**Double honey strainer for small beekeepers**

**Who and why**
- Beekeepers run honey from an extractor's gate straight into buckets. They need to take out bees and cappings first, then fine wax, in one pass.
- The product is a double strainer: a coarse sieve nested in a fine one, which can be carried when full.

**Where it works**
- It is used under a gate with a round neck 50 mm across and 80 mm long. Honey falls from the end of the neck.
- The free space below the neck is 300 mm across, and 180 mm high down to the bucket's rim.
- Bucket mouths run from 250 to 400 mm.
- Honey is acid and sticky. The strainer is washed in hot water after each use.

**Targets**
- Hold at least 1.5 litres above the coarse sieve, to take surges.
- Stop pieces of 2.5 mm in the first stage and 0.7 mm in the second.
- Keep running when wax has settled on the bottom of the fine sieve.
- The coarse sieve comes out without tools.
- One-handed carrying, with 80 mm of room for a gloved hand above the rim.
- Empty mass up to 0.85 kg.
- Carry 100 N without lasting bend, even when it is picked up by one side only.
- Meet EU food-contact rules (Regulation 1935/2004).

**Business**
- 3,000 a year.
- Works cost up to €14.

**Maker**
- We are a small metalware works for the food trade. We have laser cutting, presses, spinning, turning, tube and wire bending, rolling, welding and polishing. Suppliers nearby offer moulded plastics, castings, perforated sheet, woven cloth, rubber parts, fasteners and plating.

---

**What the brief asks for in numbers**

Honey weighs about 1.42 kg per litre. A strainer of the size chosen below holds 4.1 litres brim-full, or 5.8 kg. With its own 0.75 kg that makes 64 N, so the 100 N load leaves half as much again for knocks. The load cases are 50 N on each of two handles, and 100 N on one.

**Decisions**

1. **It hangs on the gate and leaves the bucket alone.** Resting on the bucket would need arms that reach a 400 mm mouth. From a body of 246 mm, that is 77 mm on each side before any overlap, with catches to hold them out. That costs money and gives honey more places to hide. The gate's neck is always there, so the carrying handles double as hangers.

2. **Two arched handles on parallel axes.** A single arch across the middle is cheaper. But the full strainer's centre of mass lies only about 25 mm below its pivots, and honey lands off centre from the end of the neck, so it would tilt easily. Two arches, with axes 56 mm apart, brace each other when they lean together by 12°. The strainer then swings from the neck, about 140 mm above its centre of mass. If the arches slide apart until they stand upright, they take 60 mm of the 80 mm neck and still hold the body level.

3. **A 240 mm rim.** A 200 mm rim would leave the coarse cloth about two thirds of its area, and 1.5 litres would need 55 mm of depth. A 280 mm rim would take the mass to about 0.9 kg. At 240 mm, the coarse sieve is 226.8 mm inside and 44 mm deep above its cloth, which gives 1.77 litres.

4. **A flat coarse cloth over a fine bowl.** The coarse cloth has 2 mm openings and 0.5 mm wire, and is 64% open. The fine one has 0.5 mm openings and 0.25 mm wire, and is 44% open. A flat fine disc would be cheaper, but settled wax would cover all of it. The bowl is 58 mm deep and has about half as much area again as a flat disc, so honey can still leave through its wall.

5. **Stainless steel 304 throughout.** Plated steel would lose its plating at rubbed and folded edges, in contact with acid honey. Nothing is glued or soldered, so hot water has no joint to loosen.

6. **Walls of 0.6 mm strip, rolled and welded into rings.** Drawing the outer wall as a cup takes a disc of about 317 mm, even before its rims, and its middle is then cut out as scrap. That is 79,000 mm² of sheet, against about 57,000 mm² of strip with rims included. The cost aim decides for strip. The two rings weigh about 490 g; at 0.8 mm they would gain 160 g and break the mass limit. Rolled beads and curled rims stiffen the thin walls and hide the raw top edges.

7. **The cloths are folded into the walls.** The band's foot wraps the bowl's edge in a solid seam, with about 6 mm of grip round a bend of 130°. Its mouth faces down, so water runs off. The hoop's lower edge folds up round the coarse cloth's skirt, with 4 mm of grip. No separate rings or gaskets are needed.

8. **The sieves nest curl on curl.** The hoop has 1.5 mm of clearance all round in the band. Its curled rim lands on the band's, which sets the height and lets it lift straight out.

9. **Handles of 4 mm quarter-hard wire, yield 515 MPa.**
   - Each arch is bent 17 mm narrower than it sits, and so presses its tips on the band with about 14 N.
   - At 50 N, the arch's own thrust adds 50/π = 16 N. The bending moment is 122 × (√(30² + 25²) − 25) = 1,710 N mm. Over 6.28 mm³ that is about 270 MPa.
   - With 100 N on one handle, the same sum gives about 350 MPa.
   - A 3 mm wire would reach about 630 MPa at its crown in that case, and bend.

10. **Four identical welded brackets.** Rivets would need holes through the band, and their heads would stand in the hoop's way. Each bracket is a hat of 0.8 mm strip, held by six spot welds. The handle's axle crosses its hole at 13°, so a 4.4 mm hole leaves 4.4 cos 13° − 0.8 sin 13° = 4.1 mm for the 4 mm wire. A 4.2 mm hole would leave 3.9 mm and jam.

11. **No screws at the pivots.** The axles spring into the brackets, and their tips are then pinched to 5.5 mm, too wide for the holes.

**How each piece is made at 3,000 a year**

- **Band:** strip is rolled and butt welded. Two press strokes form its foot, with the lip left straight until the bowl is in. Curl and bead are rolled, and the band is polished.
- **Hoop:** made in the same way, with its lower fold closed over the cloth.
- **Brackets, 12,000:** a compound die pierces and blanks them, and one stroke forms hat and curve. The inside bend radius is 1.6 mm, two thicknesses. The hole's edge stays 2.4 mm from the bends.
- **Handles, 6,000:** bent from coil on a CNC wire bender, with an inside radius of one wire diameter.
- **Bought:** both cloths, woven to ISO 9044. The coarse one comes cut and edged, the fine one drawn and trimmed.

**Order of assembly**

1. Roll and weld both rings; form the band's foot, the curls and the beads.
2. Place the brackets by their holes on a jig and spot weld them, while the band is open at both ends. Polish.
3. Lay the band upside down, drop in the bowl, and roll the lip over its edge.
4. Put the coarse cloth in the hoop and close the fold.
5. Drop the coarse sieve into the fine one.
6. Spring in each handle, one end after the other, with about 21 N. Pinch the tips through the brackets' open ends.
7. Degrease, passivate, rinse and dry. Hang it up and load it.

**Check against the brief**

- **Space under the gate:** met. It is 258 mm wide over the upright handles, where 300 mm is free, and hangs 155 to 158 mm below the neck, where 180 mm is free.
- **Buckets of 250 to 400 mm:** met for honey that leaves through the bowl. The bowl's wall is 230 mm across, so at the smallest mouth it must hang within 10 mm of centre. Honey that seeps out of the 246 mm binding rim has only 2 mm to spare there. If a trial shows drips outside, the rim must be made narrower.
- **1.5 litres above the coarse cloth:** met, with 1.77 litres to the brim.
- **Pieces stopped:** met. The coarse openings are 2 mm. Drawing stretches the fine ones to an estimated 0.7 mm one way at the bowl's lower corner, but narrows them the other way, so a piece of 0.7 mm still can't pass.
- **Running with wax on the bottom:** to be tested.
- **Coarse sieve out without tools:** met, with the handles swung aside.
- **Hand room:** met, with 92 mm above the rim, against 80 mm, when the arches are held together.
- **Mass:** met as drawn, at 0.75 kg against 0.85 kg. The stiffening plates and stronger brackets aren't in that sum, and must be added once they are sized.
- **100 N on both handles:** not met by the estimate, and still to be tested. The wire has ample margin, but the edges of the outer upper welds may reach an estimated 230 MPa, against a yield of 215 MPa.
- **100 N on one handle:** not met by the estimate, and still to be tested. The wire holds, at 350 MPa. But its two brackets then carry twice their normal load, which would take the edges of their welds well past yield. Before release, the model below needs a stiffening plate between each bracket and the band, sized to keep those edges below yield in both load cases. The plates will use some of the 100 g left under the mass limit, and add cost and seams to rinse. The strainer also tips steeply and spills.
- **Food contact and washing:** to be tested. The crushed cloth in the band's seam can hold an estimated 1.6 ml of honey, and the hollow curls need a good rinse. If honey stays in either after a hot wash, that joint must be opened up or welded shut.
- **Cost:** not costed, so €14 isn't shown. Cloth prices, press and welding times, the plates and the stronger brackets have to be added up. Strip rings, one bracket for all four places, wire handles and the absence of fasteners serve it.

**Trade-offs**

- The strainer can't rest on a bucket's rim, because its handles would fold up.
- The handles have no catch when level, only the friction of their tips. Pushed further, they swing on until they meet the binding rim. Pulling one hard against that stop, with an estimated 57 N or more, can bend a bracket's corner. This I don't accept: the bracket needs thicker strip or ribbed corners, sized for a hard pull by hand.
- The weld flanges have only 6.4 mm of flat, so they need slim electrode tips.
- The coarse cloth is held by a single fold, whose grip needs a pull test.

design.py (build123d, millimetres) builds the pieces and their assembly, and ends with product, the parts list, where each made piece names the folder of its shop programs. Its other words: bodies: what moves as one, the first standing still; joins: how the copies of a body hold; joints: a tree, each at 0 in the pose drawn; after: joints that move first; holds_by: the pair that keeps a setting, or hand, or load; lifted: off the floor for this move; flexible: thin and springy; stops: copies that meet at the end of a range; order: each copy with the way it comes from, and how far; show: about six seconds of the product at work; set: formed after fitting; comes_out: pulls right out; carries: the load of its use; yearly: how many are made in a year; spec: the ratings, loads, sizes and flows of such a product.

FILE: design.py
"""Stainless double honey strainer: a coarse sieve nests in a fine one, which has two swing handles.

It hangs by both handles on the extractor's gate, over a bucket of any size. The handles are plain bails, and don't
bear it on a bucket's rim. Swung aside, they let the coarse sieve lift out.
"""
from math import asin, degrees, radians, sin, sqrt, tan

from build123d import *


# The sheet is bright annealed, the handles are quarter-hard wire (yield 515 MPa); one name
STEEL = "stainless steel 304"
RIM_D, CURL_D = 240, 4.5
CURL_ANGLE = 300  # both rims are hollow curls
SHEET = 0.6  # band and hoop
SHEET_BEND, BEAD_BEND = 1.5 * SHEET, 2.5  # radii at mid-thickness

# Band: the wall of the fine sieve; heights from the middle of its binding rim. That rim is a solid seam of three layers:
# the band's flange, the bowl's, and the band's lip. Its mouth faces down, so that honey and wash water run off.
BAND_R, BAND_H = RIM_D / 2 - CURL_D + SHEET, 51
BEAD_Z, BEAD_W, BEAD_DEPTH = 8, 5, 1
BINDING_D, BINDING_ROUND, GUTTER_ANGLE = 246, 4.5, 40
HEM_Z, LIP_L = -1.5, 1.5  # the lip is hemmed round the bowl's edge and pressed up into the crest

# Hoop: the wall of the coarse sieve; heights from its lower edge
HOOP_R, HOOP_H = 114, 50
RIDGE_Z, RIDGE_DEPTH = 27, 1.5
JOINT_W, JOINT_AT = 0.4, 161
FOLD_H = 5  # the lower edge is folded up round the skirt of the cloth

# Woven wire cloth to ISO 9044
COARSE_OPENING, COARSE_WIRE = 2, 0.5
FINE_OPENING, FINE_WIRE = 0.5, 0.25
BOWL_R, BOWL_DEPTH, BOWL_CORNER = 115, 58, 22
NECK_Z, NECK_BEND = -4, 1.5  # where its flange turns into its wall
BOWL_KNEE = (108, 20)  # where its wall and bottom meet
BOWL_FLAT_R, BOWL_DISH = 60, 120  # a dished bottom with a flat middle
FAN_R, FAN_ANGLE = 140, 53  # the drawn wires fan out from a point above the bowl
COARSE_SEAM, FINE_SEAM = 0.8, 0.4  # rolled shut, the seams crush the cloth by a fifth
PINCH = 0.06  # the crushed cloth would spring back so far
WEFT_INSET = 0.4  # the weft lies inside the warp

# Bracket: a hat section, open at both ends, and curved to lie on the band
STRIP, STRIP_BEND = 0.8, 1.6  # thickness, inside radius
BRACKET_L, BRACKET_H, BRACKET_CORNER = 28, 30, 3
FACE_H, STAND_OFF = 14, 8
BRACKET_AT = 13  # degrees to each side of the x axis
PIVOT_Z = 29.5
PIVOT_D = 4.4
WELD_D, WELD_DEPTH, WELD_Z = 3, 0.1, 11.5
WELD_PITCH = 4.5  # degrees

# Handle: bent narrower than it sits, and sprung into the welded brackets. Its straight axles turn freely in the
# pivot holes, and its tips press on the band, whose friction keeps it where it is put. A hanging load draws the legs inward too.
WIRE, RISE = 4, 122
WIRE_BEND = 1.5 * WIRE
AXLE_L = 8  # straight from the band to the bracket's face, so that no bend wedges in the hole
TIP_L, TIP_W, TIP_T = 2, 5.5, 2.5  # each tip is pinched wider than its hole, so that the handle is captive
ARCH_PRELOAD = 12  # degrees: 17 mm over the legs, 14 N at each
LEAN, DROP = 50, 182  # leaning inward, the arch lies on the rim; hanging down, on the binding rim

CREST_R = (BINDING_D - BINDING_ROUND) / 2
FACE_R = BAND_R + STAND_OFF
AXIS_Y, AXIS_Z = (FACE_R - STRIP / 2) * sin(radians(BRACKET_AT)), BOWL_DEPTH + PIVOT_Z
TIP_X = sqrt(BAND_R**2 - (AXIS_Y - TIP_T / 2) ** 2)  # a tip's edge bears on the band; in a swing the leg gives 0.35 mm
SHOULDER_X = TIP_X + AXLE_L  # where a leg's bend runs into its axle
ARCH_R = RISE / 2 + SHOULDER_X**2 / (2 * (RISE - 2 * WIRE_BEND))
ARCH_ANGLE = degrees(asin(SHOULDER_X / (ARCH_R - WIRE_BEND)))  # from the crown to a leg's bend
HOOP_Z = BOWL_DEPTH + BAND_H + sqrt(CURL_D**2 - (BAND_R - HOOP_R) ** 2) - HOOP_H  # curl lies on curl


def binding_layer(depth):
    """Draws the layer that lies so deep in the binding rim: up from the hem and over the crest, whose arc is returned."""
    radius = BINDING_ROUND / 2 - depth
    side = Line((CREST_R + radius, HEM_Z), (CREST_R + radius, 0))
    return JernArc(side @ 1, (0, 1), radius, 90 + GUTTER_ANGLE)


def slope(crest, r):
    """The ends of the slope that runs from a layer's crest down to the radius r."""
    top = crest @ 1
    return top, (r, top.Y - (top.X - r) * tan(radians(GUTTER_ANGLE)))


def make_band():
    r, hem = BAND_R - SHEET / 2, (FINE_SEAM + SHEET) / 2
    bead = [(r, BEAD_Z - BEAD_W / 2), (r + BEAD_DEPTH, BEAD_Z), (r, BEAD_Z + BEAD_W / 2)]
    with BuildPart() as band:
        with BuildSketch(Plane.XZ):
            with BuildLine():
                flange, lip = binding_layer(SHEET / 2), binding_layer(SHEET / 2 + 2 * hem)
                JernArc(((BINDING_D - SHEET) / 2, HEM_Z), (0, -1), hem, -180)
                PolarLine(lip @ 1, LIP_L, direction=lip % 1)
                wall = FilletPolyline(*slope(flange, r), *bead, (r, BAND_H - CURL_D / 2), radius=[SHEET_BEND] + 3 * [BEAD_BEND])
                JernArc(wall @ 1, (0, 1), (CURL_D - SHEET) / 2, -CURL_ANGLE)
                offset(amount=SHEET / 2)
            make_face()
        revolve()
    return band.part


def make_hoop():
    r, fold = HOOP_R - SHEET / 2, (COARSE_SEAM + SHEET) / 2
    ridge = [(r, RIDGE_Z - BEAD_W / 2), (r - RIDGE_DEPTH, RIDGE_Z), (r, RIDGE_Z + BEAD_W / 2)]
    with BuildPart() as hoop:
        with BuildSketch(Plane.XZ):
            with BuildLine():
                lip = Line((r - 2 * fold, FOLD_H - SHEET / 2), (r - 2 * fold, fold + SHEET / 2))
                hem = JernArc(lip @ 1, (0, -1), fold, 180)
                wall = FilletPolyline(hem @ 1, *ridge, (r, HOOP_H - CURL_D / 2), radius=BEAD_BEND)
                JernArc(wall @ 1, (0, 1), (CURL_D - SHEET) / 2, -CURL_ANGLE)
                offset(amount=SHEET / 2)
            make_face()
        revolve()
        with BuildSketch(Plane.YZ.rotated((0, 0, JOINT_AT))):  # the butt weld ends under the curl, whose joint stays open
            with Locations((0, HOOP_H)):
                Rectangle(JOINT_W, 2 * CURL_D + SHEET)
        extrude(amount=RIM_D / 2, mode=Mode.SUBTRACT)
    return hoop.part


def make_coarse_mesh():
    r, pitch = HOOP_R - SHEET - COARSE_SEAM / 2, COARSE_OPENING + COARSE_WIRE
    count = int(r / pitch)
    with BuildPart() as skirt:  # turned down and crushed tight in the hoop's fold
        with BuildSketch(Plane.XZ):
            with Locations((r, 2 * COARSE_WIRE)):
                Rectangle(COARSE_SEAM + PINCH, FOLD_H, align=(Align.CENTER, Align.MAX))
        revolve()
    with BuildPart() as warp:  # straight wires, with the weft laid over the warp
        for x in (k * pitch for k in range(-count, count + 1)):
            with Locations((x, 0, COARSE_WIRE / 2)):
                Cylinder(COARSE_WIRE / 2, 2 * sqrt(r**2 - x**2), rotation=(90, 0, 0))
    return Compound([skirt.part, warp.part, Location((0, 0, COARSE_WIRE), 90) * warp.part])


def make_fine_bowl():
    r = BOWL_R - FINE_SEAM / 2
    with BuildPart() as flange:  # drawn with the bowl, and crushed tight between the band's flange and its lip
        with BuildSketch(Plane.XZ.shift_origin((0, 0, BOWL_DEPTH))):
            with BuildLine():
                crest = binding_layer(SHEET + FINE_SEAM / 2)
                FilletPolyline(*slope(crest, r), (r, NECK_Z), radius=NECK_BEND)
                offset(amount=(FINE_SEAM + PINCH) / 2)
            make_face()
        revolve()
    with BuildPart() as cloth:
        with BuildSketch(Plane.XZ):
            with BuildLine():
                FilletPolyline((0, 0), (BOWL_FLAT_R, 0), BOWL_KNEE, (BOWL_R, BOWL_DEPTH + NECK_Z), radius=[BOWL_DISH, BOWL_CORNER])
                offset(amount=FINE_WIRE, side=Side.LEFT)
            make_face()
        revolve()
    strand = 2 * FINE_WIRE  # each two wires are drawn as one flat strand, with the same open area
    step = degrees(2 * (FINE_WIRE + FINE_OPENING) / FAN_R)
    count = int(FAN_ANGLE / step)
    planes = [Plane(Pos(Z=FAN_R) * Rot(Y=90 + k * step)) for k in range(-count, count + 1)]
    warp = Compound([Solid.extrude(section(cloth.part, plane, -strand / 2).face(), plane.z_dir * strand) for plane in planes])
    weft = Rot(Z=90) * scale(warp, 1 - WEFT_INSET / FAN_R, about=(0, 0, FAN_R))
    return Compound([flange.part, warp, weft])


def hat_section():
    """A bracket's section; x is measured from the band's axis."""
    half = [(BAND_R + STRIP, BRACKET_H / 2), (BAND_R + STRIP, FACE_H / 2), (FACE_R, FACE_H / 2)]
    bends = [STRIP_BEND, STRIP_BEND + STRIP]
    with BuildSketch() as hat:
        with BuildLine():
            FilletPolyline(*half, *[(r, -z) for r, z in half[::-1]], radius=bends + bends[::-1])
            offset(amount=STRIP, side=Side.RIGHT)
        make_face()
    return hat.sketch


def make_bracket():
    with BuildPart() as bracket:
        with BuildSketch(Plane.YZ):
            add(hat_section())
        revolve()
        with BuildSketch(Plane.YZ):
            RectangleRounded(BRACKET_L, BRACKET_H, BRACKET_CORNER)
            Circle(PIVOT_D / 2, mode=Mode.SUBTRACT)
        extrude(amount=RIM_D, mode=Mode.INTERSECT)
        welds = [Plane.YZ.rotated((0, 0, k * WELD_PITCH)).offset(BAND_R + STRIP - WELD_DEPTH) for k in (-1, 0, 1)]
        with BuildSketch(*welds):  # the dimples that the spot welds leave
            with Locations((0, WELD_Z), (0, -WELD_Z)):
                Circle(WELD_D / 2)
        extrude(amount=STRIP, mode=Mode.SUBTRACT)
    return bracket.part


def make_handle(pinched=True):
    """The tips stay round until the handle is in its brackets."""
    with BuildPart() as handle:
        with BuildLine(Plane.XZ) as path:
            arch = JernArc((0, RISE), (1, 0), ARCH_R, -ARCH_ANGLE)
            bend = JernArc(arch @ 1, arch % 1, WIRE_BEND, ARCH_ANGLE - 180)
            Line(bend @ 1, (TIP_X + TIP_L if pinched else TIP_X, 0))
        with BuildSketch(Plane.YZ):
            with Locations((0, RISE)):
                Circle(WIRE / 2)
        sweep(path=path.wire())
        if pinched:
            with BuildSketch(Plane.YZ.offset(TIP_X)):
                SlotOverall(TIP_W, TIP_T, rotation=90)
            extrude(amount=TIP_L)
        mirror(about=Plane.YZ)
    return handle.part


if __name__ == "__main__":
    bracket, handle = make_bracket(), make_handle()
    assembly = Compound(children=[
        Location((0, 0, BOWL_DEPTH)) * make_band(),  # Band-1
        Location() * make_fine_bowl(),  # Fine bowl-1
        *[Location((0, 0, AXIS_Z), side + at) * bracket for side in (180, 0) for at in (BRACKET_AT, 180 - BRACKET_AT)],  # Bracket
        *[Rot(Z=side) * Pos(0, AXIS_Y, AXIS_Z) * handle for side in (180, 0)],  # Handle
        Location((0, 0, HOOP_Z)) * make_hoop(),  # Hoop-1
        Location((0, 0, HOOP_Z + FOLD_H)) * make_coarse_mesh(),  # Coarse mesh-1
    ])

HANDLES = [("front", 1, -1), ("rear", 2, 1)]  # name, copy, side of the centre
CARRY, LEVEL = -12, 90  # the handles lean together for one hand or the gate, or are swung aside
LIFT = 80
TEST_LOAD = 100  # brim-full, the strainer weighs 64 N
POLISHED = {"material": STEEL, "finish": "polished stainless steel"}
CLOTH = {"material": STEEL, "finish": "stainless steel"}

product = {
    "name": "Double honey strainer",
    "yearly": 3000,
    "pieces": {
        "Band": {"folder": "band", **POLISHED, "set": True},
        "Hoop": {"folder": "hoop", **POLISHED, "set": True},
        "Bracket": {"folder": "bracket", **POLISHED},
        "Handle": {"folder": "handle", **POLISHED, "flexible": True, "set": True},
        "Coarse mesh": {"bought": "woven wire cloth ISO 9044, 2 x 0.5, sieve insert 227", **CLOTH, "grams": 55},
        "Fine bowl": {"bought": "woven wire cloth ISO 9044, 0.5 x 0.25, drawn sieve insert 245", **CLOTH, "grams": 75},
    },
    "bodies": {"fine sieve": ["Band-1"], "coarse sieve": ["Hoop-1", "Coarse mesh-1"],
               **{f"{name} handle": [f"Handle-{n}"] for name, n, _ in HANDLES}},
    "joins": [["Band-1", "Fine bowl-1", "crimp"], ["Hoop-1", "Coarse mesh-1", "crimp"],
              *[[f"Bracket-{n}", "Band-1", "weld"] for n in (1, 2, 3, 4)]],  # six spot welds each, with 8 mm electrodes
    "joints": [
        *[{"name": name, "type": "hinge", "on": "fine sieve", "moves": f"{name} handle", "at": [0, side * AXIS_Y, AXIS_Z],
           "axis": [-side, 0, 0], "range": [-LEAN, DROP], "lifted": True, "holds_by": [f"Handle-{n}", "Band-1"]}
          for name, n, side in HANDLES],
        {"name": "lift", "type": "slide", "on": "fine sieve", "moves": "coarse sieve", "at": [0, 0, HOOP_Z], "axis": [0, 0, 1],
         "range": [0, LIFT], "comes_out": True, "holds_by": "hand", "after": {"front": LEVEL, "rear": LEVEL}},
    ],
    "stops": [{"joint": "lift", "at": 0, "between": ["Hoop-1", "Band-1"]},
              *[{"joint": name, "at": end, "between": [f"Handle-{n}", "Band-1"]} for name, n, _ in HANDLES for end in (-LEAN, DROP)]],
    "carries": [{"on": ["Coarse mesh-1"], "newtons": TEST_LOAD}],  # in use it hangs, and does not stand on its bowl
    "order": [
        {"put": ["Band-1"]},
        {"put": ["Bracket-1", "Bracket-4"], "from": [-1, 0, 0], "travel": BRACKET_L},  # a jig's pins place them by their holes
        {"put": ["Bracket-2", "Bracket-3"], "from": [1, 0, 0], "travel": BRACKET_L},
        {"put": ["Fine bowl-1"], "from": [0, 0, -1], "travel": BOWL_DEPTH},
        {"group": "coarse sieve", "steps": [{"put": ["Coarse mesh-1"]}, {"put": ["Hoop-1"], "from": [0, 0, 1], "travel": HOOP_H}]},
        {"put": ["@coarse sieve"], "from": [0, 0, 1], "travel": HOOP_H},
        {"put": ["Handle-1", "Handle-2"], "from": [0, 0, 1], "travel": BAND_H},  # sprung in one end after the other, with 21 N
    ],
    "show": [{"move": {"front": CARRY, "rear": CARRY}, "seconds": 0.6},
             {"move": {"front": LEVEL, "rear": LEVEL}, "seconds": 1.8},
             {"move": {"lift": LIFT}, "seconds": 1.1},
             {"move": {"lift": 0}, "seconds": 1.1},
             {"move": {"front": 0, "rear": 0}, "seconds": 1.4}],
    "spec": {"size": [None, BINDING_D, None], "grams": 750,
             "flows": [{"of": "honey", "in": [0, 0, HOOP_Z + RIDGE_Z], "out": [0, 0, BOWL_DEPTH / 2]}],
             "loads": [{"on": f"Handle-{n}", "newtons": TEST_LOAD / 2, "way": [0, 0, 1], "at": [0, side * AXIS_Y, AXIS_Z + RISE]}
                       for _, n, side in HANDLES]},  # hanging on the gate
}
